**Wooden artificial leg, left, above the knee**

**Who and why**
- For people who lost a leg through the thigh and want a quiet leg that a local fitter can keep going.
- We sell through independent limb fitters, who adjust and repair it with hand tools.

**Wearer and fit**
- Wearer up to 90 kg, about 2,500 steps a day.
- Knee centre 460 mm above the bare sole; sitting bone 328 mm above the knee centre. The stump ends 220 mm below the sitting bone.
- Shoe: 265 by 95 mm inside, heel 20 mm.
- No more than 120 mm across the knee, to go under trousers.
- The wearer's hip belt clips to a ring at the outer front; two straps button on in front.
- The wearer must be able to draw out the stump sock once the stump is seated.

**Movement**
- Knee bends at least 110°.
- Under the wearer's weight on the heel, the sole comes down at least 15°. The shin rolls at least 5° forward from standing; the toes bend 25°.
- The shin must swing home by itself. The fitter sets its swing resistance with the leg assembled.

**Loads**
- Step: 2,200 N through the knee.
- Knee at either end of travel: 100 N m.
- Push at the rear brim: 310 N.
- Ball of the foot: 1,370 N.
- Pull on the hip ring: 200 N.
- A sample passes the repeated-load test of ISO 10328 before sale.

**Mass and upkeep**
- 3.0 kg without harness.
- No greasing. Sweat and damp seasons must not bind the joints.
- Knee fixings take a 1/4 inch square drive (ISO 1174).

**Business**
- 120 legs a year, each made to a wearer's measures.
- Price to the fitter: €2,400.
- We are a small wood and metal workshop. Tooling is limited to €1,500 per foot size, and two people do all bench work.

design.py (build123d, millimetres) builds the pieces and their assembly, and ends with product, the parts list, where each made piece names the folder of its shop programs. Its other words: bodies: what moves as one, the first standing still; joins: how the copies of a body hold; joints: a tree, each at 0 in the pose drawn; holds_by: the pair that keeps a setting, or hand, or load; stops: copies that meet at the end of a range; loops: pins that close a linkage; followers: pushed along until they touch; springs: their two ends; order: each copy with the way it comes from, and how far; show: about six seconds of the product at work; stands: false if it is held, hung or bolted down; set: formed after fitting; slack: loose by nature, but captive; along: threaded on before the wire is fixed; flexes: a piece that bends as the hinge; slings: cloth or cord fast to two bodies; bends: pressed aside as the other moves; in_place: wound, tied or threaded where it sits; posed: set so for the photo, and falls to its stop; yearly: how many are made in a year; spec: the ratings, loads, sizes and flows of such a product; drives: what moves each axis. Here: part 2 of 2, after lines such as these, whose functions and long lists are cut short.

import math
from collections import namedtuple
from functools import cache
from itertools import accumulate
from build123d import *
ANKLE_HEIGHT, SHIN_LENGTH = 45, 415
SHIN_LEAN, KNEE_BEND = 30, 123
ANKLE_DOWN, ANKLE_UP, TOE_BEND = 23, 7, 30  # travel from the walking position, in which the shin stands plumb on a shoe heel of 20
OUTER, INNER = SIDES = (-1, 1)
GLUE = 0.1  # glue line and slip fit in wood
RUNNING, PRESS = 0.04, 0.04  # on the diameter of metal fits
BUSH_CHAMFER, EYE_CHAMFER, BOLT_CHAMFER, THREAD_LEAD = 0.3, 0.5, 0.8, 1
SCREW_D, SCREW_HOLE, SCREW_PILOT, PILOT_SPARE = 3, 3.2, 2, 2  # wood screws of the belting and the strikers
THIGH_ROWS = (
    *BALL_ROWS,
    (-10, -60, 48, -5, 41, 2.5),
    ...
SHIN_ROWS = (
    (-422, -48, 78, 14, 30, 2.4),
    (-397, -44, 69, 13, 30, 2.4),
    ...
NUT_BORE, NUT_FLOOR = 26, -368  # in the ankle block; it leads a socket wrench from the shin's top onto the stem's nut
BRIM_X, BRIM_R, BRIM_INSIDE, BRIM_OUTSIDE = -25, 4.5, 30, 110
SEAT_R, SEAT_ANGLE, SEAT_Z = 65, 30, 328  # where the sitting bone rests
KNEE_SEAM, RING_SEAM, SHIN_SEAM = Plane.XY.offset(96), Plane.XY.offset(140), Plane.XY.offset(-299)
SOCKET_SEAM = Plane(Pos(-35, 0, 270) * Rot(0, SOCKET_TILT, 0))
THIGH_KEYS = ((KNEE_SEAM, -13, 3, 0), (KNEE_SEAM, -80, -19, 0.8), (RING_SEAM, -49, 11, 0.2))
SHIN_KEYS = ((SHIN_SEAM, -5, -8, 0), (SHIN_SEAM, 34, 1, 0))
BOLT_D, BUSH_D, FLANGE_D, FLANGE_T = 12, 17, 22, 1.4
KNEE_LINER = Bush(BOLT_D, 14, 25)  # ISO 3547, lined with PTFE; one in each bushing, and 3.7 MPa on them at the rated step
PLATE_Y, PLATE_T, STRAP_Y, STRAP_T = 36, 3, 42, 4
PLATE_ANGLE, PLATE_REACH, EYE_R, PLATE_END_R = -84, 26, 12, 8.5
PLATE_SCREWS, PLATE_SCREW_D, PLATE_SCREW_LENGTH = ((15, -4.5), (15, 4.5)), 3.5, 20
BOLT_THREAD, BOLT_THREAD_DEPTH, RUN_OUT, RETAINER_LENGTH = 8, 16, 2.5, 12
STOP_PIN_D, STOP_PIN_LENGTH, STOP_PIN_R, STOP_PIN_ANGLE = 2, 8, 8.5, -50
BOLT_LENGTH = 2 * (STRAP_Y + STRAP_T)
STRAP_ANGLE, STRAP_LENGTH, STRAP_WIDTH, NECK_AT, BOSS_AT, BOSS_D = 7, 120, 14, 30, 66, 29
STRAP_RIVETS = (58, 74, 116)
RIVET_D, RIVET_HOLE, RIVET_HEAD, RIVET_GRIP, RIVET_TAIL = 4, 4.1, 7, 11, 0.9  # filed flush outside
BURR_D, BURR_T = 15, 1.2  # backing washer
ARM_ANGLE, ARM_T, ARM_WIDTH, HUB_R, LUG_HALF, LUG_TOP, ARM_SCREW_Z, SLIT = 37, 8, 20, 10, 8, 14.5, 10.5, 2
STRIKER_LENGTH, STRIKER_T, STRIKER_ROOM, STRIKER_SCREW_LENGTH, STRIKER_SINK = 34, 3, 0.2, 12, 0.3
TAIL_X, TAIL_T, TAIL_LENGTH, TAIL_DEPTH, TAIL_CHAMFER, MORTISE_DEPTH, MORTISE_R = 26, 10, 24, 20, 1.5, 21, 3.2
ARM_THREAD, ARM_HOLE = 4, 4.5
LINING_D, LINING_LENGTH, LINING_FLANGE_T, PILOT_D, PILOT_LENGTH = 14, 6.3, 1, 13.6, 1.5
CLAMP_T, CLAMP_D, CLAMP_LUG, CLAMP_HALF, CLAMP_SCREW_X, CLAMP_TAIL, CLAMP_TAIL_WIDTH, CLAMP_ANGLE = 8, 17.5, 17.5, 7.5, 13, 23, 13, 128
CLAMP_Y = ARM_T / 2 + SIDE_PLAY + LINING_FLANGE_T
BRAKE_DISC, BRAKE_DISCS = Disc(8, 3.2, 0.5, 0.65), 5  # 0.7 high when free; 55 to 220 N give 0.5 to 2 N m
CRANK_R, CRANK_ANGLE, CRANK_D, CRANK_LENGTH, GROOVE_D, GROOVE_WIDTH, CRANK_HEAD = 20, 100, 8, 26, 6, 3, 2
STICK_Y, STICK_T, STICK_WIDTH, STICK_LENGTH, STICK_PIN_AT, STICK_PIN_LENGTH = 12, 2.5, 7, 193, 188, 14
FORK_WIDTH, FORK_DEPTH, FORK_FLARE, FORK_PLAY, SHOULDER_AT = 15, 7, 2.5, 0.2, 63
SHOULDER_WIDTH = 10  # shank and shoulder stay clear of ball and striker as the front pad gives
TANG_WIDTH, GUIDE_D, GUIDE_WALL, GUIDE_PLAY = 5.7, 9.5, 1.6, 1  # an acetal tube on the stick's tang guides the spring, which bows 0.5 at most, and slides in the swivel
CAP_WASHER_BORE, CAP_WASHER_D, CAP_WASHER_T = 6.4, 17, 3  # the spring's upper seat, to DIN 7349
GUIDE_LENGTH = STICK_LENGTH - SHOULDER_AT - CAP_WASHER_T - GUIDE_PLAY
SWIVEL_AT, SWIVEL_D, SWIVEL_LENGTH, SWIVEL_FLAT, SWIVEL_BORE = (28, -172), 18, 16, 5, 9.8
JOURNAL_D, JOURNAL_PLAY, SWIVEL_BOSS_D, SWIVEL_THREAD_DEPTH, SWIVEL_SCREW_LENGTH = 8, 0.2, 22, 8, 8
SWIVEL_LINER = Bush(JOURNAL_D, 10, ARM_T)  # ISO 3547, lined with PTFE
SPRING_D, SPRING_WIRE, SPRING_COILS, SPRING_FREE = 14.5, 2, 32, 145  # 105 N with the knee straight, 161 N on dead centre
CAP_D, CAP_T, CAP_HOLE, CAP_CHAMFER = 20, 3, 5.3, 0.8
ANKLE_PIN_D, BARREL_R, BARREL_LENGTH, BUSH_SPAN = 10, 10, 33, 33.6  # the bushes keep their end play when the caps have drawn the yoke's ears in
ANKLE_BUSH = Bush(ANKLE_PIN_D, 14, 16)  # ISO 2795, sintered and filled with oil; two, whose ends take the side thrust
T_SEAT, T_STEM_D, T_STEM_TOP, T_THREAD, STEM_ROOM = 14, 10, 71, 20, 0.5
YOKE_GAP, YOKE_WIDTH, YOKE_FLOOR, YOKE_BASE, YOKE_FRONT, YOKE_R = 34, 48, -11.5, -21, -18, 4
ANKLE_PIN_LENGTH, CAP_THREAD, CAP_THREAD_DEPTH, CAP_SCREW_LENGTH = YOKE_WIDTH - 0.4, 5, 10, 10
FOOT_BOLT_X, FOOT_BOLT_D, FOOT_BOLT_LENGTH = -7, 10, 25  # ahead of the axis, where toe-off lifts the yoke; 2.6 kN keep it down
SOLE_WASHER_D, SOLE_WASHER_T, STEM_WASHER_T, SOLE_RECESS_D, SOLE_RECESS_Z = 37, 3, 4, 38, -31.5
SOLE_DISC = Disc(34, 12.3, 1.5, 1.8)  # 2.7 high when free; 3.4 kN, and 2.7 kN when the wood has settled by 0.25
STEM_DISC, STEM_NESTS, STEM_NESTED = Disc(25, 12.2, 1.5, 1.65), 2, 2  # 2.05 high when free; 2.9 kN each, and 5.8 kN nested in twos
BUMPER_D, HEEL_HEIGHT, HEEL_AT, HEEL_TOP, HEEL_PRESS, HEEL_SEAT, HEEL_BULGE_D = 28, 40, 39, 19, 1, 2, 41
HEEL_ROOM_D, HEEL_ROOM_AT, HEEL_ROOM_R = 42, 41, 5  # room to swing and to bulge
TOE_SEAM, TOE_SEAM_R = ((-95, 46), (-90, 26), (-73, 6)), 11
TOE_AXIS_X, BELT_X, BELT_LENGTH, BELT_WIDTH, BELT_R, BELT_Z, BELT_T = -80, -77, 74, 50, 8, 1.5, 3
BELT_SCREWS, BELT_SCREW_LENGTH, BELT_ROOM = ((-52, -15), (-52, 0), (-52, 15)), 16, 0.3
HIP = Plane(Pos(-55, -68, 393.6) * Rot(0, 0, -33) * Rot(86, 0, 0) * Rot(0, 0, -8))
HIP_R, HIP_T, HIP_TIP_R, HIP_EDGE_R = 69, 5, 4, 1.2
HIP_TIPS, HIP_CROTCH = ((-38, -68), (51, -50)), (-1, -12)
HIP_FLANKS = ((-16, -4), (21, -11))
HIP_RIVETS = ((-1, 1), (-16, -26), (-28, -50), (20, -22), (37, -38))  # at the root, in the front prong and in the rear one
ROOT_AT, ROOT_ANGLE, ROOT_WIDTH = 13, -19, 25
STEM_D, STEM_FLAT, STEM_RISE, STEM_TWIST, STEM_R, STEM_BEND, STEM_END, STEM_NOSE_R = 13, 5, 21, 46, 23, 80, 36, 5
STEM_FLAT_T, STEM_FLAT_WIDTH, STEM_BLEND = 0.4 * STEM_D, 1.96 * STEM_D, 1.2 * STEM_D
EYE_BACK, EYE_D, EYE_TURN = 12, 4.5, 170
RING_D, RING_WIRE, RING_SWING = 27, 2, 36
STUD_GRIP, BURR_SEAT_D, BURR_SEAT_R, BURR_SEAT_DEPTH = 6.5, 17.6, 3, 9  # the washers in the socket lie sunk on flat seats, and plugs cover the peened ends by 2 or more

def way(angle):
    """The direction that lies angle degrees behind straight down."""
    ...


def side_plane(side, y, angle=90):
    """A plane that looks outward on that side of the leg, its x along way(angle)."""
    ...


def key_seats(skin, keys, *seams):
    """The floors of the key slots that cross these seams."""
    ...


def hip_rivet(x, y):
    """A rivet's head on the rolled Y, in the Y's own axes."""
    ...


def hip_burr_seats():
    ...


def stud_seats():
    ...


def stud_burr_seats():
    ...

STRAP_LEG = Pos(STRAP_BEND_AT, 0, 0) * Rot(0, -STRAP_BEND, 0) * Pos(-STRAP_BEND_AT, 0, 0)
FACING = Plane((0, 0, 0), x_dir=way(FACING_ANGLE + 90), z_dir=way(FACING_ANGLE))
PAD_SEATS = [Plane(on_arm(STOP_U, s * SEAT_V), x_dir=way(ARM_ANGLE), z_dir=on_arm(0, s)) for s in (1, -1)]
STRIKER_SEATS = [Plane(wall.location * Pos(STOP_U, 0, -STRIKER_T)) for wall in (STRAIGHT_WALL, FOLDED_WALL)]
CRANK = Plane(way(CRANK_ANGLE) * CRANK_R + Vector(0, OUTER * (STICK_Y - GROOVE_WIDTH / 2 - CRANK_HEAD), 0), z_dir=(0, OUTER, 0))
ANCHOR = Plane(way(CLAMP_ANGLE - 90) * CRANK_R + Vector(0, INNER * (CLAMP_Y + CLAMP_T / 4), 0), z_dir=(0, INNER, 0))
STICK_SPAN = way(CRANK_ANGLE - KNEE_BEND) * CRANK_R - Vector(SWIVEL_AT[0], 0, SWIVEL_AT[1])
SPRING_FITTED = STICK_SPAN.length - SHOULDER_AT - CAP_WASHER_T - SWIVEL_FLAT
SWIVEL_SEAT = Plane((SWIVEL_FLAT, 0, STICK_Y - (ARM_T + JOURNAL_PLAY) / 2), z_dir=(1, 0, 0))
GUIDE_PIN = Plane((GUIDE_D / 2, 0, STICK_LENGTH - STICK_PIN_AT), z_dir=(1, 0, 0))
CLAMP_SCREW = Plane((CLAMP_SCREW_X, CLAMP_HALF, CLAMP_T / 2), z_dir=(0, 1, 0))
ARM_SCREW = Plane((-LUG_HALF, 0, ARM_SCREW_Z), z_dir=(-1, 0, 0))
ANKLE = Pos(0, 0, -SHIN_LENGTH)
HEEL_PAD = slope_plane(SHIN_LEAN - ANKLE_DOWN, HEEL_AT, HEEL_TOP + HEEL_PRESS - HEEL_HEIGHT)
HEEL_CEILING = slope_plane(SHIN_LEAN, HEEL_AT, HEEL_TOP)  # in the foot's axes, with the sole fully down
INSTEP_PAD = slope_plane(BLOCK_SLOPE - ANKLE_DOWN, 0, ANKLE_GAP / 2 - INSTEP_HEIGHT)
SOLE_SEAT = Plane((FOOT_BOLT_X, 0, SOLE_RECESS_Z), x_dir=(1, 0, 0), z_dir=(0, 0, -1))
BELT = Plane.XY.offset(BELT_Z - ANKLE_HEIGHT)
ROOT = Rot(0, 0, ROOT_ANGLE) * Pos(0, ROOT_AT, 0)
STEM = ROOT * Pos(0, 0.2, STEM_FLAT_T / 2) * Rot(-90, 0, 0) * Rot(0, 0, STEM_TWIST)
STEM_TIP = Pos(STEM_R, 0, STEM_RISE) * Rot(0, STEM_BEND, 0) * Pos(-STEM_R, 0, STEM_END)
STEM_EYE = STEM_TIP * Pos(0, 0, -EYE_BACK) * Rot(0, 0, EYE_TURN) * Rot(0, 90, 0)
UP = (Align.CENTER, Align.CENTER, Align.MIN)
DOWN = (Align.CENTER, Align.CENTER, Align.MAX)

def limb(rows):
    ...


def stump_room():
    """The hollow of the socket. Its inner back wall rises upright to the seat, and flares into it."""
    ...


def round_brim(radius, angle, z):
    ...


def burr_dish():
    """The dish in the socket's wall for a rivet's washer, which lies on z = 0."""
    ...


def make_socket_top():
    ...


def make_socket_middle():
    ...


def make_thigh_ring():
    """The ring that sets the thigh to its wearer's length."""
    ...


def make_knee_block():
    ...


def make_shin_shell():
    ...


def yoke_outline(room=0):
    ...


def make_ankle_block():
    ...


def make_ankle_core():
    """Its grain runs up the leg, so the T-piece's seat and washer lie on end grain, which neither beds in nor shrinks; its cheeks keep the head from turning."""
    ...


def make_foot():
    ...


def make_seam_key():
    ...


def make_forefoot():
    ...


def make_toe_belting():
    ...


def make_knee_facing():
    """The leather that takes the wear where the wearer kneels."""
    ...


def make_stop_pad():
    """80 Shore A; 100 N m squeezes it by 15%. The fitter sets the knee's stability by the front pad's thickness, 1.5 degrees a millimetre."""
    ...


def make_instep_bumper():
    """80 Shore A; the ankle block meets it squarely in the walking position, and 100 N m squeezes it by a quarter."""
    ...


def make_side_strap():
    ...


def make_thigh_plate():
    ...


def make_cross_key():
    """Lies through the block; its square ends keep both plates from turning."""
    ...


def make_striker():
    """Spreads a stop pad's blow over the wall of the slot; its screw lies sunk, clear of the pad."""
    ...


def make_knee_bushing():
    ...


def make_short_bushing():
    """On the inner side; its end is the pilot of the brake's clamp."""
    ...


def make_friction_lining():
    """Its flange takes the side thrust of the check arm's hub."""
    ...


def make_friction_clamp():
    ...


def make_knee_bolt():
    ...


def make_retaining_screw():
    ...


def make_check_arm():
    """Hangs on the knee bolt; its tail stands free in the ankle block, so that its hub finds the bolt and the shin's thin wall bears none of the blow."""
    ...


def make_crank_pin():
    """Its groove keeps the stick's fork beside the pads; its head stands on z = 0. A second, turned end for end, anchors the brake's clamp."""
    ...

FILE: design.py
def stick_outline(gap=GROOVE_D + FORK_PLAY):
    """Fork, shank, the spring's shoulder and the tang; x runs up the stick to the crank pin. The pin drops into the fork as the thigh is put on."""
    with BuildSketch() as outline:
        with Locations((FORK_DEPTH, 0)):
            Rectangle(FORK_DEPTH + STICK_LENGTH, TANG_WIDTH, align=(Align.MAX, Align.CENTER))
            Rectangle(FORK_DEPTH + SHOULDER_AT, STICK_WIDTH, align=(Align.MAX, Align.CENTER))
            Rectangle(FORK_DEPTH + FORK_WIDTH / 2, FORK_WIDTH, align=(Align.MAX, Align.CENTER))
        with Locations((-SHOULDER_AT, 0)):
            Rectangle(STICK_WIDTH / 2, SHOULDER_WIDTH, align=(Align.MIN, Align.CENTER))
        chamfer(outline.vertices().group_by(Axis.X)[0], TAIL_CHAMFER)
        fillet([v for v in outline.vertices() if v.X > -SHOULDER_AT + 1 and abs(v.Y) > 1 and not math.isclose(abs(v.Y), SHOULDER_WIDTH / 2)], 1)
        with Locations((FORK_PLAY / 2 + FORK_DEPTH, 0)):
            SlotCenterToCenter(2 * FORK_DEPTH, gap, mode=Mode.SUBTRACT)
        chamfer([v for v in outline.vertices().group_by(Axis.X)[-1] if abs(v.Y) < gap / 2 + GLUE], FORK_FLARE)
    return outline.sketch


def make_extension_stick():
    with BuildPart() as stick:
        extrude(stick_outline(), STICK_T / 2, both=True)
        with Locations((-STICK_PIN_AT, 0)):
            Hole(STOP_PIN_D / 2)
    return stick.part


def make_spring_guide():
    """Its lower end stands on z = 0; the stick's pin keeps it on the tang."""
    with BuildPart() as tube:
        Cylinder(GUIDE_D / 2, GUIDE_LENGTH, align=UP)
        Hole(GUIDE_D / 2 - GUIDE_WALL)
        with Locations(GUIDE_PIN):
            Hole(STOP_PIN_D / 2)
    return tube.part


def make_stick_swivel():
    """Guides the stick, along x, and seats its spring; its shoulder stands on z = 0, its journal turns in the check arm."""
    with BuildPart() as swivel:
        Cylinder(SWIVEL_D / 2, SWIVEL_LENGTH, align=UP)
        Cylinder((JOURNAL_D - RUNNING) / 2, ARM_T + JOURNAL_PLAY, align=DOWN)
        ends = swivel.edges().filter_by(GeomType.CIRCLE).sort_by(Axis.Z)
        chamfer([ends[0], ends[-1]], BUSH_CHAMFER)
        with Locations(Plane.YX.offset(ARM_T + JOURNAL_PLAY)):  # M4
            Hole(ARM_THREAD / 2, SWIVEL_THREAD_DEPTH)
        with Locations(SWIVEL_SEAT):
            Box(2 * SWIVEL_D, 2 * SWIVEL_D, SWIVEL_D, align=UP, mode=Mode.SUBTRACT)
            Hole(SWIVEL_BORE / 2)
    return swivel.part


def make_extension_spring():
    with BuildPart() as spring:
        Cylinder(SPRING_D / 2, SPRING_FITTED, align=UP)
        Hole(SPRING_D / 2 - SPRING_WIRE)
    return spring.part


# ---- Ankle metalwork
def t_outline():
    with BuildSketch() as outline:
        Circle(BARREL_R)
        Rectangle(2 * BARREL_R, T_SEAT, align=(Align.CENTER, Align.MIN))
    return outline.sketch


def make_ankle_t_piece():
    with BuildPart() as piece:
        extrude(Plane.XZ * t_outline(), BARREL_LENGTH / 2, both=True)
        Cylinder(T_STEM_D / 2, T_STEM_TOP, align=UP)  # M10 at its end
        chamfer(piece.edges().sort_by(Axis.Z)[-1], THREAD_LEAD)
        with Locations(Plane.XZ):
            Hole(ANKLE_BUSH.outside / 2)
    return piece.part


def make_foot_yoke():
    with BuildPart() as yoke:
        extrude(Plane.XY.offset(YOKE_BASE) * yoke_outline(), BARREL_R - YOKE_BASE)
        with BuildSketch(Plane.XZ):
            Circle(BARREL_R)
            Rectangle(2 * BARREL_R, -YOKE_BASE, align=(Align.CENTER, Align.MAX))
            with Locations((0, YOKE_FLOOR)):
                Rectangle(-YOKE_FRONT, YOKE_FLOOR - YOKE_BASE, align=(Align.MAX, Align.MAX))
        extrude(amount=YOKE_WIDTH, both=True, mode=Mode.INTERSECT)
        with Locations((0, 0, YOKE_FLOOR)):
            Box(4 * BARREL_R, YOKE_GAP, 30, align=UP, mode=Mode.SUBTRACT)
        with Locations((FOOT_BOLT_X, 0)):
            Hole(FOOT_BOLT_D / 2)  # M10
        with Locations(Plane.XZ):
            Hole(ANKLE_PIN_D / 2)
    return yoke.part


def make_ankle_pin():
    """A little shorter than the yoke, so that its caps clamp the ears and it turns only in the bushes."""
    with BuildPart() as pin:
        Cylinder((ANKLE_PIN_D - RUNNING) / 2, ANKLE_PIN_LENGTH)
        chamfer(pin.edges().filter_by(GeomType.CIRCLE), BOLT_CHAMFER)
        with Locations(Plane.XY.offset(ANKLE_PIN_LENGTH / 2), Plane.YX.offset(ANKLE_PIN_LENGTH / 2)):
            Hole(CAP_THREAD / 2, CAP_THREAD_DEPTH)
    return pin.part


def make_ankle_cap():
    with BuildPart() as cap:
        Cylinder(CAP_D / 2, CAP_T, align=UP)
        chamfer(cap.edges().sort_by(Axis.Z)[-1], CAP_CHAMFER)
        Hole(CAP_HOLE / 2)
    return cap.part


# ---- Hip bracket
def hip_outline():
    """The Y, seen square to its fork."""
    root = [(ROOT * Pos(s * ROOT_WIDTH / 2, 0, 0)).position for s in (-1, 1)]
    front, back = [Vector(tip) for tip in HIP_TIPS]
    with BuildSketch() as outline:
        with BuildLine():
            ends = []
            for tip in (front, back):
                along = tip.normalized() * HIP_TIP_R
                across = Vector(along.Y, -along.X)
                ends.append((tip + across, tip - across))
                ThreePointArc(tip + across, tip + along, tip - across)
            FilletPolyline(ends[0][1], HIP_CROTCH, ends[1][0], radius=2)
            FilletPolyline(ends[1][1], HIP_FLANKS[1], root[1], radius=30)
            Line(root[1], root[0])
            FilletPolyline(root[0], HIP_FLANKS[0], ends[0][0], radius=30)
        make_face()
    return outline.sketch


def hip_bed():
    """The side of the Y that lies on the socket."""
    roll = Edge.make_three_point_arc((-HIP_R, -90, -HIP_R), (0, -90, 0), (HIP_R, -90, -HIP_R))
    return Face.extrude(roll, (0, 130, 0)).intersect(Solid.extrude(hip_outline().face().moved(Pos(0, 0, 5)), (0, 0, -HIP_R))).faces()[0]


def hip_rim(face):
    """The edges of a face of the Y, but for the root, where the stem is welded on."""
    return face.edges().sort_by_distance(ROOT.position)[1:]


def make_hip_plate():
    with BuildPart() as plate:
        thicken(hip_bed(), HIP_T, normal_override=(0, 0, 1))
        fillet(hip_rim(plate.faces().sort_by(SortBy.AREA)[-1]), HIP_EDGE_R)
        with Locations(*[hip_rivet(*rivet) for rivet in HIP_RIVETS]):
            CounterSinkHole(RIVET_HOLE / 2, RIVET_HEAD / 2, 2 * HIP_T, counter_sink_angle=90)
    return plate.part


def make_hip_stem():
    """Round bar, hammered flat where it meets the Y."""
    with BuildPart() as stem:
        with BuildSketch(Plane.XY, Plane.XY.offset(STEM_FLAT)):
            RectangleRounded(STEM_FLAT_WIDTH, STEM_FLAT_T, 0.3, rotation=-STEM_TWIST)
        with BuildSketch(Plane.XY.offset(STEM_FLAT + STEM_BLEND)):
            RectangleRounded(STEM_D, STEM_D, STEM_D / 2 - 0.1, rotation=-STEM_TWIST)
        loft(ruled=True)
        with BuildLine(Plane.XZ) as path:
            rise = Line((0, STEM_FLAT + STEM_BLEND), (0, STEM_RISE))
            JernArc(rise @ 1, (0, 0, 1), STEM_R, -STEM_BEND)
        with BuildSketch(Plane.XY.offset(STEM_FLAT + STEM_BLEND)):
            Circle(STEM_D / 2)
        sweep(path=path.line)
        with Locations(STEM_TIP):
            Cylinder(STEM_D / 2, STEM_END, align=DOWN)
        fillet(stem.edges().sort_by_distance(STEM_TIP.position).filter_by(GeomType.CIRCLE)[0], STEM_NOSE_R)
        with Locations(STEM_EYE):
            Cylinder(EYE_D / 2, STEM_D + 2, mode=Mode.SUBTRACT)
    return stem.part


# ---- Bought parts
def cap_screw(d, length, head, key):
    with BuildPart() as screw:
        Cylinder(head / 2, d, align=UP)
        chamfer(screw.edges().sort_by(Axis.Z)[-1], 0.1 * d)
        Cylinder(d / 2, length, align=DOWN)
        with BuildSketch(Plane.XY.offset(d)):
            RegularPolygon(key / 2, 6, major_radius=False)
        extrude(amount=-0.55 * d, mode=Mode.SUBTRACT)
    return screw.part


def button_screw(d, length, key):
    """ISO 7380."""
    rim, crown = (0.95 * d, 0.1 * d), (0.4 * d, 0.55 * d)
    with BuildPart() as screw:
        with BuildSketch(Plane.XZ):
            with BuildLine():
                Polyline(crown, (0, crown[1]), (0, -length), (d / 2, -length), (d / 2, 0), (rim[0], 0), rim)
                RadiusArc(rim, crown, -d)
            make_face()
        revolve()
        with BuildSketch(Plane.XY.offset(crown[1])):
            RegularPolygon(key / 2, 6, major_radius=False)
        extrude(amount=-0.36 * d, mode=Mode.SUBTRACT)
    return screw.part


def hexagon_bolt(d, length, flats, height):
    """ISO 4017."""
    with BuildPart() as bolt:
        with BuildSketch():
            RegularPolygon(flats / 2, 6, major_radius=False)
        extrude(amount=height)
        Cylinder(d / 2, length, align=DOWN)
    return bolt.part


def wood_screw(d, length):
    with BuildPart() as screw:
        with BuildSketch(Plane.XZ):
            Polygon((0, 0), (0, -length), (0.15, -length), (d / 2, 1.2 * d - length), (d / 2, -d / 2), (d, 0), align=None)
        revolve()
        Box(2 * d, 0.25 * d, 0.3 * d, align=DOWN, mode=Mode.SUBTRACT)
    return screw.part


def lock_nut(d, flats, height, collar):
    """ISO 7040."""
    with BuildPart() as part:
        with BuildSketch():
            RegularPolygon(flats / 2, 6, major_radius=False)
        extrude(amount=height)
        with Locations((0, 0, height)):
            Cone(0.47 * flats, 0.4 * flats, collar, align=UP)
        Hole(d / 2)
    return part.part


def washer(bore, outside, thickness):
    with BuildPart() as part:
        Cylinder(outside / 2, thickness, align=UP)
        Hole(bore / 2)
    return part.part


def disc_spring(disc):
    """As pressed; its rim stands on z = 0."""
    inner, outer, land = disc.bore / 2, disc.outside / 2, disc.outside / 25
    with BuildPart() as spring:
        with BuildSketch(Plane.XZ):
            top = [(outer, disc.t), (outer - land, disc.t), (inner + land, disc.high), (inner, disc.high)]
            Polygon(*top, *[(r, z - disc.t) for r, z in reversed(top)], align=None)
        revolve()
    return spring.part


def stack_height(disc, count, nested=1):
    return count * (disc.high + (nested - 1) * disc.t)


def in_series(disc, count, nested=1):
    """Places of nests of disc springs, stacked rim to rim and bore to bore; the last has its bore on top."""
    return [Pos(0, 0, stack_height(disc, k, nested) + n * disc.t) * (Location() if (count - k) % 2 else Pos(0, 0, disc.high) * FLIP)
            for k in range(count) for n in range(nested)]


def plain_bush(bush):
    """With its allowance for the press; its outer end lies on z = 0."""
    with BuildPart() as part:
        Cylinder((bush.outside + PRESS) / 2, bush.length, align=DOWN)
        Hole(bush.bore / 2)
        chamfer(part.edges().filter_by(GeomType.CIRCLE), BUSH_CHAMFER)
    return part.part


def spring_pin(d, length):
    """ISO 8752, as closed by its hole."""
    with BuildPart() as pin:
        Cylinder(d / 2, length, align=UP)
        chamfer(pin.edges().filter_by(GeomType.CIRCLE), 0.08 * d)
        Hole(0.3 * d)
        Box(d, 0.05 * d, length, align=(Align.MIN, Align.CENTER, Align.MIN), mode=Mode.SUBTRACT)
    return pin.part


def peened_end():
    with BuildPart() as end:
        Cone(0.6 * RIVET_D, 0.8 * RIVET_D, RIVET_TAIL, align=DOWN)
    return end.part


def rivet():
    """Countersunk, as set over its washer."""
    with BuildPart() as part:
        Cone(RIVET_D / 2, RIVET_HEAD / 2, (RIVET_HEAD - RIVET_D) / 2, align=DOWN)
        Cylinder(RIVET_D / 2, RIVET_GRIP + BURR_T, align=DOWN)
        with Locations((0, 0, -RIVET_GRIP - BURR_T)):
            add(peened_end())
    return part.part


def harness_stud():
    """A button on a conical foot; its shank is set over a washer."""
    with BuildPart() as stud:
        with BuildSketch(Plane.XZ):
            Polygon((0, 0), (7, 0), (7, 0.8), (3, 2.5), (1.5, 3.5), (1.5, 6.5), (3.2, 7.5), (3.2, 8.3), (2, 9), (0, 9), align=None)
        revolve()
        Cylinder(RIVET_D / 2, STUD_GRIP + BURR_T, align=DOWN)
        with Locations((0, 0, -STUD_GRIP - BURR_T)):
            add(peened_end())
    return stud.part


def plug(*seats):
    """Filler over the washers and peened ends in the socket; it is sanded flush and varnished with the wall, so that neither skin nor sweat reaches them."""
    with BuildPart() as filler:
        with Locations(*seats):
            add(burr_dish())
        add(stump_room(), mode=Mode.SUBTRACT)
        with Locations(*seats):
            Cylinder(BURR_D / 2, BURR_T, align=DOWN, mode=Mode.SUBTRACT)
            with Locations((0, 0, -BURR_T)):
                add(peened_end(), mode=Mode.SUBTRACT)
    return filler.part


def harness_ring():
    with BuildPart() as ring:
        Torus((RING_D - RING_WIRE) / 2, RING_WIRE / 2)
    return ring.part


def heel_bumper():
    """A solid cylinder, as the fully lowered sole squeezes it; in the walking position it is straight, and still presses."""
    top = Plane(HEEL_PAD.location.inverse() * HEEL_CEILING.location)
    waist = Plane(Pos(top.origin / 2) * Pos(0, 0, HEEL_SEAT / 2) * Rot(0, ANKLE_DOWN / 2, 0))
    with BuildPart() as bumper:
        with BuildSketch(Plane.XY.offset(HEEL_SEAT)):
            Circle(BUMPER_D / 2)
        with BuildSketch(waist):
            Circle(HEEL_BULGE_D / 2)
        with BuildSketch(top), Locations((HEEL_ROOM_AT - HEEL_AT, 0)):  # it spreads over the room's ceiling
            Circle(HEEL_ROOM_D / 2 - HEEL_ROOM_R)
        loft()
        Cylinder(BUMPER_D / 2, HEEL_SEAT, align=UP)
    return bumper.part


# ---- The folded pose
FOOT = Pos(0, 0, ANKLE_HEIGHT)
SHIN = FOOT * Rot(0, SHIN_LEAN, 0) * ANKLE.inverse()
THIGH = SHIN * Rot(0, KNEE_BEND, 0)
BRACKET = THIGH * HIP.location
PLATES = [THIGH * side_plane(side, PLATE_Y, PLATE_ANGLE).location for side in SIDES]
STRAPS = [SHIN * side_plane(side, STRAP_Y, STRAP_ANGLE).location for side in SIDES]
EARS = [FOOT * side_plane(side, YOKE_WIDTH / 2).location for side in SIDES]
FLANGES = [plate * Pos(0, 0, PLATE_T + FLANGE_T) for plate in PLATES]
RIVETS = [strap * STRAP_LEG * Pos(x, 0, STRAP_T) for strap in STRAPS for x in STRAP_RIVETS] + [BRACKET * hip_rivet(*r).location for r in HIP_RIVETS]
CLAMP = THIGH * side_plane(INNER, CLAMP_Y, CLAMP_ANGLE).location
CLAMP_HEAD = CLAMP * CLAMP_SCREW.offset(stack_height(BRAKE_DISC, BRAKE_DISCS)).location
STRIKERS = [THIGH * seat.location for seat in STRIKER_SEATS]
# The stick's x runs from the swivel to the crank pin, its z to the outer side
GUIDE = SHIN * Plane((SWIVEL_AT[0], OUTER * STICK_Y, SWIVEL_AT[1]), x_dir=STICK_SPAN, z_dir=(0, OUTER, 0)).location
STICK = GUIDE * Pos(STICK_SPAN.length, 0, 0)
SWIVEL = GUIDE * Pos(0, 0, -SWIVEL_SEAT.origin.Z)
JOURNAL_END = SWIVEL * Plane.YX.offset(ARM_T + JOURNAL_PLAY).location
SPRING = SWIVEL * SWIVEL_SEAT.location
SPRING_CAP = SPRING * Pos(0, 0, SPRING_FITTED)
ARM_INSIDE = SWIVEL * Plane.YX.offset(ARM_T).location
SOLE = FOOT * SOLE_SEAT.location
STEM_SEAT = SHIN * Pos(0, 0, NUT_FLOOR + STEM_WASHER_T)
EYE = BRACKET * STEM * STEM_EYE
KEYS = ([THIGH * seat.location for seat in key_seats(limb(THIGH_ROWS), THIGH_KEYS, KNEE_SEAM, RING_SEAM)]
        + [SHIN * seat.location for seat in key_seats(limb(SHIN_ROWS), SHIN_KEYS, SHIN_SEAM)])
STUDS = [THIGH * seat.location for seat in stud_seats()]
BURRS = [place * Pos(0, 0, -RIVET_GRIP) for place in RIVETS] + [place * Pos(0, 0, -STUD_GRIP) for place in STUDS]
FLIP = Rot(180, 0, 0)

if __name__ == "__main__":
    key, strap, plate, striker, pad, cap = make_seam_key(), make_side_strap(), make_thigh_plate(), make_striker(), make_stop_pad(), make_ankle_cap()
    set_rivet, burr, stud, cap_fixing = rivet(), washer(4.3, BURR_D, BURR_T), harness_stud(), button_screw(CAP_THREAD, CAP_SCREW_LENGTH, 3)
    crank_pin, stem_disc, brake_disc = make_crank_pin(), disc_spring(STEM_DISC), disc_spring(BRAKE_DISC)
    ankle_bush, knee_liner = plain_bush(ANKLE_BUSH), plain_bush(KNEE_LINER)
    plate_screw, belt_screw, striker_screw = wood_screw(PLATE_SCREW_D, PLATE_SCREW_LENGTH), wood_screw(SCREW_D, BELT_SCREW_LENGTH), wood_screw(SCREW_D, STRIKER_SCREW_LENGTH)
    assembly = Compound(children=[
        FOOT * make_forefoot(),  # Forefoot-1
        FOOT * make_foot(),  # Foot-1
        FOOT * BELT.location * make_toe_belting(),  # Toe belting-1
        *[FOOT * BELT.location * Pos(x, y) * FLIP * belt_screw for x, y in BELT_SCREWS],  # Belting screw
        FOOT * make_foot_yoke(),  # Foot yoke-1
        SOLE * washer(13, SOLE_WASHER_D, SOLE_WASHER_T),  # Sole washer-1
        SOLE * Pos(0, 0, SOLE_WASHER_T) * disc_spring(SOLE_DISC),  # Sole spring-1
        SOLE * Pos(0, 0, SOLE_WASHER_T + SOLE_DISC.high) * hexagon_bolt(FOOT_BOLT_D, FOOT_BOLT_LENGTH, 16, 6.4),  # Foot bolt-1
        FOOT * HEEL_PAD.location * heel_bumper(),  # Heel bumper-1
        FOOT * INSTEP_PAD.location * make_instep_bumper(),  # Instep bumper-1
        FOOT * Rot(90, 0, 0) * make_ankle_pin(),  # Ankle pin-1
        *[ear * cap for ear in EARS],  # Ankle cap
        *[ear * Pos(0, 0, CAP_T) * cap_fixing for ear in EARS],  # Ankle screw
        SHIN * make_ankle_block(),  # Ankle block-1
        SHIN * ANKLE * make_ankle_core(),  # Ankle core-1
        SHIN * ANKLE * make_ankle_t_piece(),  # Ankle T-piece-1
        *[SHIN * ANKLE * side_plane(side, BUSH_SPAN / 2).location * ankle_bush for side in SIDES],  # Ankle bushing
        SHIN * Pos(0, 0, NUT_FLOOR) * washer(10.5, STEM_DISC.outside, STEM_WASHER_T),  # Stem washer-1
        *[STEM_SEAT * place * stem_disc for place in in_series(STEM_DISC, STEM_NESTS, STEM_NESTED)],  # Stem spring
        STEM_SEAT * Pos(0, 0, stack_height(STEM_DISC, STEM_NESTS, STEM_NESTED)) * lock_nut(T_STEM_D, 16, 8.4, 3),  # Stem nut-1
        SHIN * make_shin_shell(),  # Shin shell-1
        *[place * strap for place in STRAPS],  # Side strap
        *[place * set_rivet for place in RIVETS],  # Rivet
        *[place * FLIP * burr for place in BURRS],  # Rivet washer
        SHIN * make_check_arm(),  # Check arm-1
        SHIN * ARM_SCREW.location * cap_screw(4, 16, 7, 3),  # Arm clamp screw-1
        *[SHIN * seat.location * pad for seat in PAD_SEATS],  # Stop pad
        ARM_INSIDE * plain_bush(SWIVEL_LINER),  # Swivel liner-1
        SWIVEL * make_stick_swivel(),  # Stick swivel-1
        JOURNAL_END * burr,  # Swivel washer-1
        JOURNAL_END * Pos(0, 0, BURR_T) * button_screw(ARM_THREAD, SWIVEL_SCREW_LENGTH, 2.5),  # Swivel screw-1
        STICK * make_extension_stick(),  # Extension stick-1
        SPRING_CAP * washer(CAP_WASHER_BORE, CAP_WASHER_D, CAP_WASHER_T),  # Spring washer-1
        STICK * Pos(-STICK_LENGTH, 0, 0) * Rot(0, 90, 0) * make_spring_guide(),  # Spring guide-1

        STICK * Pos(-STICK_PIN_AT, 0, -STICK_PIN_LENGTH / 2) * spring_pin(STOP_PIN_D, STICK_PIN_LENGTH),  # Stick pin-1
        SPRING * make_extension_spring(),  # Extension spring-1
        STRAPS[0] * Pos(0, 0, STRAP_T) * make_knee_bolt(),  # Knee bolt-1
        STRAPS[0] * Rot(0, 0, STOP_PIN_ANGLE) * Pos(STOP_PIN_R, 0, 1) * spring_pin(STOP_PIN_D, STOP_PIN_LENGTH),  # Stop pin-1
        STRAPS[1] * Pos(0, 0, STRAP_T) * make_retaining_screw(),  # Retaining screw-1
        THIGH * make_knee_block(),  # Knee block-1
        THIGH * FACING.location * make_knee_facing(),  # Knee facing-1
        *[place * plate for place in PLATES],  # Thigh plate
        *[place * Pos(x, y, PLATE_T) * plate_screw for place in PLATES for x, y in PLATE_SCREWS],  # Plate screw
        PLATES[0] * Pos(PLATE_REACH, 0, -PLATE_Y) * make_cross_key(),  # Cross key-1
        PLATES[0] * Pos(0, 0, PLATE_T) * make_knee_bushing(),  # Knee bushing-1
        PLATES[1] * Pos(0, 0, PLATE_T) * make_short_bushing(),  # Short bushing-1
        *[flange * knee_liner for flange in FLANGES],  # Knee liner
        CLAMP * FLIP * make_friction_lining(),  # Friction lining-1
        CLAMP * make_friction_clamp(),  # Friction clamp-1
        *[CLAMP * CLAMP_SCREW.location * place * brake_disc for place in in_series(BRAKE_DISC, BRAKE_DISCS)],  # Friction spring
        CLAMP_HEAD * cap_screw(3, 16, 5.5, 2.5),  # Friction screw-1
        *[place * striker for place in STRIKERS],  # Striker
        *[place * Pos(0, 0, STRIKER_T - STRIKER_SINK) * striker_screw for place in STRIKERS],  # Striker screw
        *[THIGH * place * crank_pin for place in (CRANK.location, ANCHOR.location * Pos(0, 0, CRANK_LENGTH) * FLIP)],  # Crank pin
        THIGH * make_thigh_ring(),  # Thigh ring-1
        THIGH * make_socket_middle(),  # Socket middle-1
        THIGH * make_socket_top(),  # Socket top-1
        *[place * key for place in KEYS],  # Seam key
        *[place * stud for place in STUDS],  # Harness stud
        THIGH * plug(stud_burr_seats()[0]),  # Lower stud plug-1
        THIGH * plug(stud_burr_seats()[1]),  # Upper stud plug-1
        THIGH * plug(hip_burr_seats()[0]),  # Root plug-1
        THIGH * plug(*hip_burr_seats()[1:3]),  # Front prong plug-1
        THIGH * plug(*hip_burr_seats()[3:]),  # Rear prong plug-1
        BRACKET * make_hip_plate(),  # Hip plate-1
        BRACKET * STEM * make_hip_stem(),  # Hip stem-1
        EYE * Rot(0, 0, RING_SWING) * Pos(-(RING_D - RING_WIRE) / 2 + 1, 0, 0) * Rot(90, 0, 0) * harness_ring(),  # Harness ring-1
    ])


# ---- The product
def made(folder, material, finish, **more):
    return {"folder": folder, "material": material, "finish": finish, **more}


def bought_disc(disc):
    return {"bought": f"disc spring DIN 2093 {disc.outside} x {disc.bore} x {disc.t}", "material": "spring steel", "finish": DARK_STEEL}


def bought_liner(bush):
    return {"bought": f"wrapped bronze bush ISO 3547 {bush.bore} x {bush.outside} x {bush.length}, lined with PTFE, self-lubricating", "material": "bronze", "finish": "bronze"}


def thread(male, d, pitch, start, end):
    return {"male": male, "d": d, "pitch": pitch, "from": list(start), "to": list(end)}


def toward(place, direction=(0, 0, 1)):
    return list(Plane(place).from_local_coords(direction) - place.position)


def put(copies, place, travel, direction=(0, 0, 1)):
    """A step of the assembly: the copies come down the z axis of that place."""
    return {"put": [copies] if isinstance(copies, str) else copies, "from": toward(place, direction), "travel": travel}


def riveted(n):
    """The washer is held inside, the rivet comes from outside and is peened over it."""
    limb_place, inward = (SHIN, 25) if n <= 2 * len(STRAP_RIVETS) else (THIGH, 35)
    return [{"put": [f"Rivet washer-{n}"], "path": [toward(BURRS[n - 1], (0, 0, -inward)), toward(limb_place, (0, 0, 170))]}, put(PEENED[n - 1], BURRS[n - 1], 20)]


def copies(name, *numbers):
    return [f"{name}-{n}" for n in numbers]


BACK = (0, 0, -1)
PEENED = copies("Rivet", *range(1, len(RIVETS) + 1)) + copies("Harness stud", 1, 2)
WILLOW, PALE_WOOD, KEY_WOOD = "#d3a55c varnished pine", "#e0bc88 varnished maple", "#cb9a50 varnished beech"
OLD_STEEL, BROWN_STEEL, DARK_STEEL = "#7d756e steel", "#6b564b steel", "blackened steel"
REPAIR_WASHER = {"bought": f"repair washer 4.3 x {BURR_D} x {BURR_T}", "material": "steel", "finish": "zinc steel"}
STEM_SPRINGS, BRAKE_SPRINGS = copies("Stem spring", *range(1, STEM_NESTS * STEM_NESTED + 1)), copies("Friction spring", *range(1, BRAKE_DISCS + 1))
PLUGS = {"Lower stud plug": "Socket middle-1", **{f"{place} plug": "Socket top-1" for place in ("Upper stud", "Root", "Front prong", "Rear prong")}}  # and what each lies in
ACROSS = [0, -1, 0]
# In N, from a wearer of 90 kg. Stump and ball put STOP_MOMENT, in N m, on the stops; the knee's two stops are built alike
STEP_LOAD, STUMP_PUSH, BALL_PUSH, HAND_PULL, STOP_MOMENT = 2200, 310, 1370, 200, 100

# The wearer's stump is the only drive: there is no supply, motor, sensor or cable.
product = {
    "name": "Wooden above-knee artificial leg",
    "yearly": 120,
    "pieces": {
        "Socket top": made("socket_top", "pine", WILLOW),
        "Socket middle": made("socket_middle", "pine", WILLOW),
        "Thigh ring": made("thigh_ring", "pine", WILLOW),
        "Knee block": made("knee_block", "pine", WILLOW),
        "Shin shell": made("shin_shell", "pine", WILLOW),
        "Ankle block": made("ankle_block", "pine", WILLOW),
        "Ankle core": made("ankle_core", "maple", PALE_WOOD),
        "Foot": made("foot", "maple", PALE_WOOD),
        "Seam key": made("seam_key", "beech", KEY_WOOD),
        "Forefoot": made("forefoot", "foam", "#a58c5c rubber"),  # firm sponge rubber
        "Toe belting": made("toe_belting", "fabric", "#8a7655 fabric"),  # rubberised canvas
        "Knee facing": made("knee_facing", "leather", "#96816a leather"),
        "Stop pad": made("stop_pad", "rubber NR", "black rubber"),
        "Instep bumper": made("instep_bumper", "rubber NR", "#6b4529 rubber"),
        "Side strap": made("side_strap", "structural steel S355", BROWN_STEEL),
        "Thigh plate": made("thigh_plate", "structural steel S355", OLD_STEEL),
        "Cross key": made("cross_key", "free-cutting steel 11SMnPb30", DARK_STEEL),
        "Knee bolt": made("knee_bolt", "stainless steel 420", "polished stainless steel", threads=[thread(False, BOLT_THREAD, 1.25, (0, 0, RUN_OUT - BOLT_LENGTH), (0, 0, BOLT_THREAD_DEPTH - BOLT_LENGTH))]),
        "Retaining screw": made("retaining_screw", "stainless steel 420", "polished stainless steel", threads=[thread(True, BOLT_THREAD, 1.25, (0, 0, -RUN_OUT), (0, 0, -RETAINER_LENGTH))]),
        "Knee bushing": made("knee_bushing", "phosphor bronze", "bronze"),
        "Short bushing": made("short_bushing", "phosphor bronze", "bronze"),
        "Friction lining": made("friction_lining", "phenolic laminate", "#4a3426 plastic"),
        "Friction clamp": made("friction_clamp", "structural steel S355", DARK_STEEL),
        "Check arm": made("check_arm", "structural steel S355", DARK_STEEL),
        "Striker": made("striker", "structural steel S355", DARK_STEEL),
        "Crank pin": made("crank_pin", "sintered bronze", "bronze"),  # cut from bar of the dry grade, which holds graphite in place of oil
        "Extension stick": made("extension_stick", "steel C45", DARK_STEEL),
        "Spring guide": made("spring_guide", "acetal (POM)", "white plastic"),
        "Stick swivel": made("stick_swivel", "phosphor bronze", "bronze"),
        "Extension spring": made("extension_spring", "spring steel", DARK_STEEL),
        "Ankle T-piece": made("ankle_t_piece", "steel C45", DARK_STEEL),
        "Foot yoke": made("foot_yoke", "structural steel S355", DARK_STEEL, threads=[thread(False, FOOT_BOLT_D, 1.5, (FOOT_BOLT_X, 0, YOKE_BASE), (FOOT_BOLT_X, 0, YOKE_FLOOR))]),
        "Ankle pin": made("ankle_pin", "alloy steel 42CrMo4", "steel"),
        "Ankle cap": made("ankle_cap", "free-cutting steel 11SMnPb30", DARK_STEEL),
        "Hip plate": made("hip_plate", "structural steel S355", OLD_STEEL),
        "Hip stem": made("hip_stem", "mild steel S235", BROWN_STEEL),
        "Ankle bushing": {"bought": "sintered bronze bush ISO 2795 {} x {} x {}, oil-filled, self-lubricating".format(*ANKLE_BUSH), "material": "sintered bronze", "finish": "bronze"},
        "Knee liner": bought_liner(KNEE_LINER),
        "Swivel liner": bought_liner(SWIVEL_LINER),
        "Spring washer": {"bought": f"heavy washer DIN 7349 {CAP_WASHER_BORE} x {CAP_WASHER_D} x {CAP_WASHER_T}", "material": "steel", "finish": "zinc steel"},
        **{name: {"bought": "epoxy resin filled with wood flour, poured in place", "material": "resin", "finish": "#c99f5e resin"} for name in PLUGS},
        "Belting screw": {"bought": f"WOOD {SCREW_D}x{BELT_SCREW_LENGTH}"},
        "Striker screw": {"bought": f"WOOD {SCREW_D}x{STRIKER_SCREW_LENGTH}"},
        "Plate screw": {"bought": f"WOOD {PLATE_SCREW_D}x{PLATE_SCREW_LENGTH}", "finish": DARK_STEEL},
        "Sole washer": {"bought": f"large washer ISO 7093 13 x {SOLE_WASHER_D} x {SOLE_WASHER_T}", "material": "steel", "finish": "zinc steel"},
        "Stem washer": {"bought": f"heavy washer DIN 7349 10.5 x {STEM_DISC.outside} x {STEM_WASHER_T}", "material": "steel", "finish": "zinc steel"},
        "Sole spring": bought_disc(SOLE_DISC),
        "Stem spring": bought_disc(STEM_DISC),
        "Friction spring": bought_disc(BRAKE_DISC),
        "Stem nut": {"bought": f"ISO7040 M{T_STEM_D}"},  # half a turn past snug
        # Every machine screw, the retaining screw too, goes in with removable threadlocker; the friction screw has a nylon patch
        "Foot bolt": {"bought": f"ISO4017 M{FOOT_BOLT_D}x{FOOT_BOLT_LENGTH}"},  # two thirds of a turn past snug
        "Ankle screw": {"bought": f"ISO7380 M{CAP_THREAD}x{CAP_SCREW_LENGTH}", "finish": DARK_STEEL},  # 2.5 N m: more would bend the yoke's ears
        "Arm clamp screw": {"bought": "ISO4762 M4x16"},
        "Friction screw": {"bought": "ISO4762 M3x16"},
        "Swivel screw": {"bought": f"ISO7380 M{ARM_THREAD}x{SWIVEL_SCREW_LENGTH}"},
        "Swivel washer": REPAIR_WASHER,
        "Stick pin": {"bought": f"slotted spring pin ISO 8752 {STOP_PIN_D} x {STICK_PIN_LENGTH}", "material": "spring steel", "finish": DARK_STEEL},
        "Stop pin": {"bought": f"slotted spring pin ISO 8752 {STOP_PIN_D} x {STOP_PIN_LENGTH}", "material": "spring steel", "finish": DARK_STEEL},
        "Rivet": {"bought": "countersunk soft iron rivet DIN 661 4 x 14", "material": "steel", "finish": OLD_STEEL, "set": True},
        "Rivet washer": REPAIR_WASHER,
        "Heel bumper": {"bought": f"solid rubber buffer, 60 Shore A, {BUMPER_D} across and {HEEL_HEIGHT} high unloaded", "material": "rubber", "finish": "#6b4529 rubber"},
        "Harness stud": {"bought": "rivet-on harness stud, 4 mm shank", "material": "steel", "finish": OLD_STEEL, "set": True},
        "Harness ring": {"bought": f"split wire ring {RING_D} x {RING_WIRE}", "material": "spring steel", "finish": "nickel"},
    },
    "drives": [],
    "bodies": {
        "forefoot": ["Forefoot-1"],
        "foot": ["Foot-1", "Toe belting-1", *copies("Belting screw", 1, 2, 3), "Foot yoke-1", "Sole washer-1", "Sole spring-1", "Foot bolt-1", "Heel bumper-1",
                 "Instep bumper-1", "Ankle pin-1", *copies("Ankle cap", 1, 2), *copies("Ankle screw", 1, 2)],
        "shin": ["Shin shell-1", "Ankle block-1", "Ankle core-1", "Ankle T-piece-1", *copies("Ankle bushing", 1, 2), "Stem washer-1", *STEM_SPRINGS, "Stem nut-1", *copies("Seam key", 4, 5),
                 *copies("Side strap", 1, 2), *copies("Rivet", *range(1, 7)), *copies("Rivet washer", *range(1, 7)), "Check arm-1", "Arm clamp screw-1", "Swivel liner-1",
                 *copies("Stop pad", 1, 2), "Knee bolt-1", "Stop pin-1", "Retaining screw-1"],
        "swivel": ["Stick swivel-1", "Swivel washer-1", "Swivel screw-1", "Extension spring-1"],
        "stick": ["Extension stick-1", "Spring washer-1", "Spring guide-1", "Stick pin-1"],
        "thigh": ["Knee block-1", "Thigh ring-1", "Socket middle-1", "Socket top-1", *copies("Seam key", 1, 2, 3), "Knee facing-1", *copies("Thigh plate", 1, 2),
                  *copies("Plate screw", 1, 2, 3, 4), "Cross key-1", "Knee bushing-1", "Short bushing-1", "Friction lining-1", "Friction clamp-1", *BRAKE_SPRINGS, "Friction screw-1",
                  *copies("Striker", 1, 2), *copies("Striker screw", 1, 2), *copies("Crank pin", 1, 2), *copies("Knee liner", 1, 2), *copies("Harness stud", 1, 2), *[f"{name}-1" for name in PLUGS],
                  "Hip plate-1", "Hip stem-1", *copies("Rivet", *range(7, 12)), *copies("Rivet washer", *range(7, 14))],
        "ring": ["Harness ring-1"],
    },
    "joins": [
        ["Forefoot-1", "Foot-1", "glue"], ["Toe belting-1", "Foot-1", "glue"], ["Toe belting-1", "Forefoot-1", "glue"],
        ["Heel bumper-1", "Foot-1", "glue"], ["Instep bumper-1", "Foot-1", "glue"],
        *[[f"Ankle bushing-{n}", "Ankle T-piece-1", "press"] for n in (1, 2)], ["Swivel liner-1", "Check arm-1", "press"],
        ["Knee liner-1", "Knee bushing-1", "press"], ["Knee liner-2", "Short bushing-1", "press"],  # after the soldering
        ["Ankle T-piece-1", "Ankle core-1", "glue"],  # bedded in epoxy, so that it has no play; warmed, it draws out
        ["Ankle core-1", "Ankle block-1", "glue"], ["Ankle block-1", "Shin shell-1", "glue"],
        *[[f"{name}-1", wood, "glue"] for name, wood in PLUGS.items()],
        ["Knee block-1", "Thigh ring-1", "glue"], ["Thigh ring-1", "Socket middle-1", "glue"], ["Socket middle-1", "Socket top-1", "glue"],
        *[[f"Seam key-{n}", wood, "glue"] for n, woods in enumerate([("Knee block-1", "Thigh ring-1")] * 2 + [("Thigh ring-1", "Socket middle-1")] + [("Ankle block-1", "Shin shell-1")] * 2, 1) for wood in woods],
        ["Knee facing-1", "Knee block-1", "glue"], *[[f"{part}-{n}", "Knee block-1", "glue"] for part in ("Striker", "Crank pin") for n in (1, 2)],
        ["Knee bushing-1", "Thigh plate-1", "solder"], ["Short bushing-1", "Thigh plate-2", "solder"],  # soft solder, in the bore and under the flange
        # bedded in line on the knee bolt, which is drawn again once the glue has set; warmed, they draw out with their plates
        ["Knee bushing-1", "Knee block-1", "glue"], ["Short bushing-1", "Knee block-1", "glue"],
        *[[f"Side strap-{n}", "Shin shell-1", "glue"] for n in (1, 2)],  # bedded and riveted with the knee bolt through both eyes; their edges bear as well as their rivets
        ["Friction lining-1", "Friction clamp-1", "glue"], ["Check arm-1", "Knee bolt-1", "clamp"],
        ["Stop pad-1", "Check arm-1", "glue"], ["Stop pad-2", "Check arm-1", "glue"],
        ["Stick pin-1", "Extension stick-1", "press"], ["Stop pin-1", "Knee bolt-1", "press"],
        ["Hip stem-1", "Hip plate-1", "weld"],  # butt weld, dressed smooth
        *[[shank, f"Rivet washer-{n}", "stake"] for n, shank in enumerate(PEENED, 1)],
    ],
    "joints": [
        # the sponge bends along its length, over the belting, and has no sharp axis or end stop
        {"name": "toe", "type": "hinge", "on": "forefoot", "moves": "foot", "at": [TOE_AXIS_X, 0, BELT_Z + BELT_T / 2], "axis": ACROSS, "range": [0, TOE_BEND], "flexes": "Forefoot-1"},
        {"name": "ankle", "type": "hinge", "on": "foot", "moves": "shin", "at": list(FOOT.position), "axis": ACROSS, "range": [0, ANKLE_DOWN + ANKLE_UP], "posed": True},
        # the pair is a swing brake of 0.5 to 2 N m, set from the front with the knee folded; it is no lock
        {"name": "knee", "type": "hinge", "on": "shin", "moves": "thigh", "at": list(SHIN.position), "axis": ACROSS, "range": [0, KNEE_BEND], "holds_by": ["Friction lining-1", "Knee bolt-1"]},
        # swivel and stick follow the knee: the spring keeps the stick's fork on the crank pin
        {"name": "swivel", "type": "hinge", "on": "shin", "moves": "swivel", "at": list(GUIDE.position), "axis": ACROSS},
        {"name": "stick", "type": "slide", "on": "swivel", "moves": "stick", "at": list(GUIDE.position), "axis": toward(GUIDE, (1, 0, 0)), "range": [-5, 20]},
        {"name": "ring", "type": "hinge", "on": "thigh", "moves": "ring", "at": list(EYE.position), "axis": toward(EYE), "slack": True},
    ],
    "loops": [{"between": ["stick", "thigh"], "type": "slot", "at": list(STICK.position), "axis": ACROSS, "along": toward(GUIDE, (1, 0, 0))}],
    "followers": [{"joint": "stick", "between": ["Extension stick-1", "Crank pin-1"], "toward": 1}],
    "stops": [
        {"joint": "knee", "at": 0, "between": ["Stop pad-2", "Striker-2"]},
        {"joint": "knee", "at": KNEE_BEND, "between": ["Stop pad-1", "Striker-1"]},
        # the ankle's ends are soft: it gets there under about 69 N m at the heel and 100 N m at the instep
        {"joint": "ankle", "at": 0, "between": ["Heel bumper-1", "Ankle block-1"]},
        {"joint": "ankle", "at": ANKLE_DOWN + ANKLE_UP, "between": ["Instep bumper-1", "Ankle block-1"]},
    ],
    "bends": [["Instep bumper-1", "Ankle block-1"]],
    "slings": [["Toe belting-1", "foot", "forefoot"]],
    "springs": [{"copy": "Extension spring-1", "from": ["swivel", list(SPRING.position)], "to": ["stick", list(SPRING_CAP.position)]},
                {"copy": "Heel bumper-1", "from": ["foot", list((FOOT * HEEL_PAD.location).position)], "to": ["shin", list((FOOT * HEEL_CEILING.location).position)]}],
    "order": [
        {"group": "bracket", "steps": [{"put": ["Hip plate-1"]}, put("Hip stem-1", BRACKET * STEM, 20)]},
        {"group": "outer plate", "steps": [{"put": ["Thigh plate-1"]}, put("Knee bushing-1", PLATES[0], 40), put("Knee liner-1", PLATES[0], 30)]},
        {"group": "inner plate", "steps": [{"put": ["Thigh plate-2"]}, put("Short bushing-1", PLATES[1], 40), put("Knee liner-2", PLATES[1], 30)]},
        {"group": "clamp", "steps": [{"put": ["Friction clamp-1"]}, put("Friction lining-1", CLAMP, 15, BACK), *[put(disc, CLAMP_HEAD, 10) for disc in BRAKE_SPRINGS], put("Friction screw-1", CLAMP_HEAD, 25)]},
        {"group": "thigh", "steps": [
            {"put": ["Knee block-1"]},
            put("Thigh ring-1", THIGH, 30), put("Socket middle-1", THIGH, 30), put("Socket top-1", THIGH * SOCKET_SEAM.location, 30),
            *[put(f"Seam key-{n}", KEYS[n - 1], 15) for n in (1, 2, 3)],
            put("Knee facing-1", THIGH * FACING.location, 30),
            *[put(f"{part}-{n}", STRIKERS[n - 1], 80) for n in (1, 2) for part in ("Striker", "Striker screw")],
            put("@bracket", BRACKET, 40), *[step for n in range(7, 14) for step in riveted(n)],
            *[{"put": [f"{name}-1"], "in_place": "poured"} for name in PLUGS], {"put": ["Harness ring-1"], "in_place": "threaded"},
            put("Cross key-1", PLATES[0], 90), put("@inner plate", PLATES[1], 50), put(copies("Plate screw", 3, 4), PLATES[1], 30),
            {"put": ["@clamp"], "path": [[0, -2 * PILOT_LENGTH, 0], toward(THIGH, way(ARM_ANGLE + KNEE_BEND / 2) * 90)]},
            put("@outer plate", PLATES[0], 50), put(copies("Plate screw", 1, 2), PLATES[0], 30), *[put(f"Crank pin-{n}", PLATES[n - 1], 40) for n in (1, 2)]]},
        {"group": "stick", "steps": [{"put": ["Extension stick-1"]}, *[put(part, SPRING, 140, BACK) for part in ("Spring washer-1", "Spring guide-1", "Extension spring-1")]]},
        {"group": "arm", "steps": [
            {"put": ["Check arm-1"]},
            *[put(f"Stop pad-{n}", SHIN * PAD_SEATS[n - 1].location, 15) for n in (1, 2)],
            put("Arm clamp screw-1", SHIN * ARM_SCREW.location, 25),
            put("Swivel liner-1", ARM_INSIDE, 15), put("Stick swivel-1", SWIVEL, 20), put("Swivel washer-1", JOURNAL_END, 10), put("Swivel screw-1", JOURNAL_END, 15),
            {"put": ["@stick"], "path": [toward(SPRING, (0, 0, 47)), toward(STICK, (0, 0, 30))]}, put("Stick pin-1", STICK, 20)]},
        {"group": "T-piece", "steps": [{"put": ["Ankle T-piece-1"]}, *[put(f"Ankle bushing-{n}", EARS[n - 1], 25) for n in (1, 2)]]},
        {"group": "shin", "steps": [
            {"put": ["Ankle block-1"]}, put("Ankle core-1", SHIN, 55, BACK),
            put("@T-piece", SHIN, 80, BACK), *[put(part, SHIN, 130) for part in ("Stem washer-1", *STEM_SPRINGS, "Stem nut-1")], put("Shin shell-1", SHIN, 60),
            *[put(f"Seam key-{n}", KEYS[n - 1], 15) for n in (4, 5)],
            *[put(f"Side strap-{n}", STRAPS[n - 1], 20) for n in (1, 2)],
            *[step for n in range(1, 7) for step in riveted(n)],
            put("@arm", SHIN, 290)]},
        {"put": ["Forefoot-1"]},
        put("Foot-1", FOOT, 40, (1, 0, 0)), put("Toe belting-1", FOOT, 15, BACK), put(copies("Belting screw", 1, 2, 3), FOOT, 25, BACK),
        put("Foot yoke-1", FOOT, 70), put("Sole washer-1", SOLE, 20), put("Sole spring-1", SOLE, 20), put("Foot bolt-1", SOLE, 40),
        put("Heel bumper-1", FOOT * HEEL_PAD.location, 25), put("Instep bumper-1", FOOT * INSTEP_PAD.location, 20),
        put("@shin", SHIN, 60), put("Ankle pin-1", EARS[0], 70),
        *[put(f"Ankle {part}-{n}", EARS[n - 1], 20) for part in ("cap", "screw") for n in (1, 2)],
        # with the leg lying on its inner side; the arm's clamp screw and the friction screw stay slack until the bolt is home, and are then reached through the slot
        {"put": ["@thigh"], "path": [toward(GUIDE, (FORK_DEPTH + GROOVE_D, 0, 0)), toward(SHIN, (0, 0, 110))]},
        put("Knee bolt-1", STRAPS[0], 100), put("Stop pin-1", STRAPS[0], 15), put("Retaining screw-1", STRAPS[1], 20),
    ],
    "show": [
        {"move": {"toe": 0, "ankle": 8, "knee": KNEE_BEND}, "seconds": 1.6},
        {"move": {"toe": 8, "ankle": ANKLE_DOWN + ANKLE_UP, "knee": KNEE_BEND}, "seconds": 0.9},
        {"move": {"toe": TOE_BEND, "ankle": ANKLE_DOWN + ANKLE_UP, "knee": KNEE_BEND - 40}, "seconds": 0.9},
        {"move": {"toe": 12, "ankle": ANKLE_DOWN, "knee": KNEE_BEND}, "seconds": 1},
        {"move": {"toe": 0, "ankle": 0, "knee": 0}, "seconds": 1.6},
    ],
    "stands": False,
    "spec": {"grams": 3000,
             "loads": [{"on": "Knee bolt-1", "newtons": STEP_LOAD, "way": toward(SHIN, BACK)},
                       {"on": "Socket top-1", "newtons": STUMP_PUSH, "way": toward(THIGH, (1, 0, 0)), "at": list((THIGH * Pos(round_brim(SEAT_R, 0, SEAT_Z - BRIM_R))).position)},
                       {"joint": "knee", "newton_metres": STOP_MOMENT},
                       {"on": "Foot-1", "newtons": BALL_PUSH, "way": [0, 0, 1], "at": [TOE_SEAM[-1][0], 0, BELT_Z + BELT_T]},
                       {"on": "Hip stem-1", "newtons": HAND_PULL, "way": toward(BRACKET), "at": list(EYE.position)}]},
}
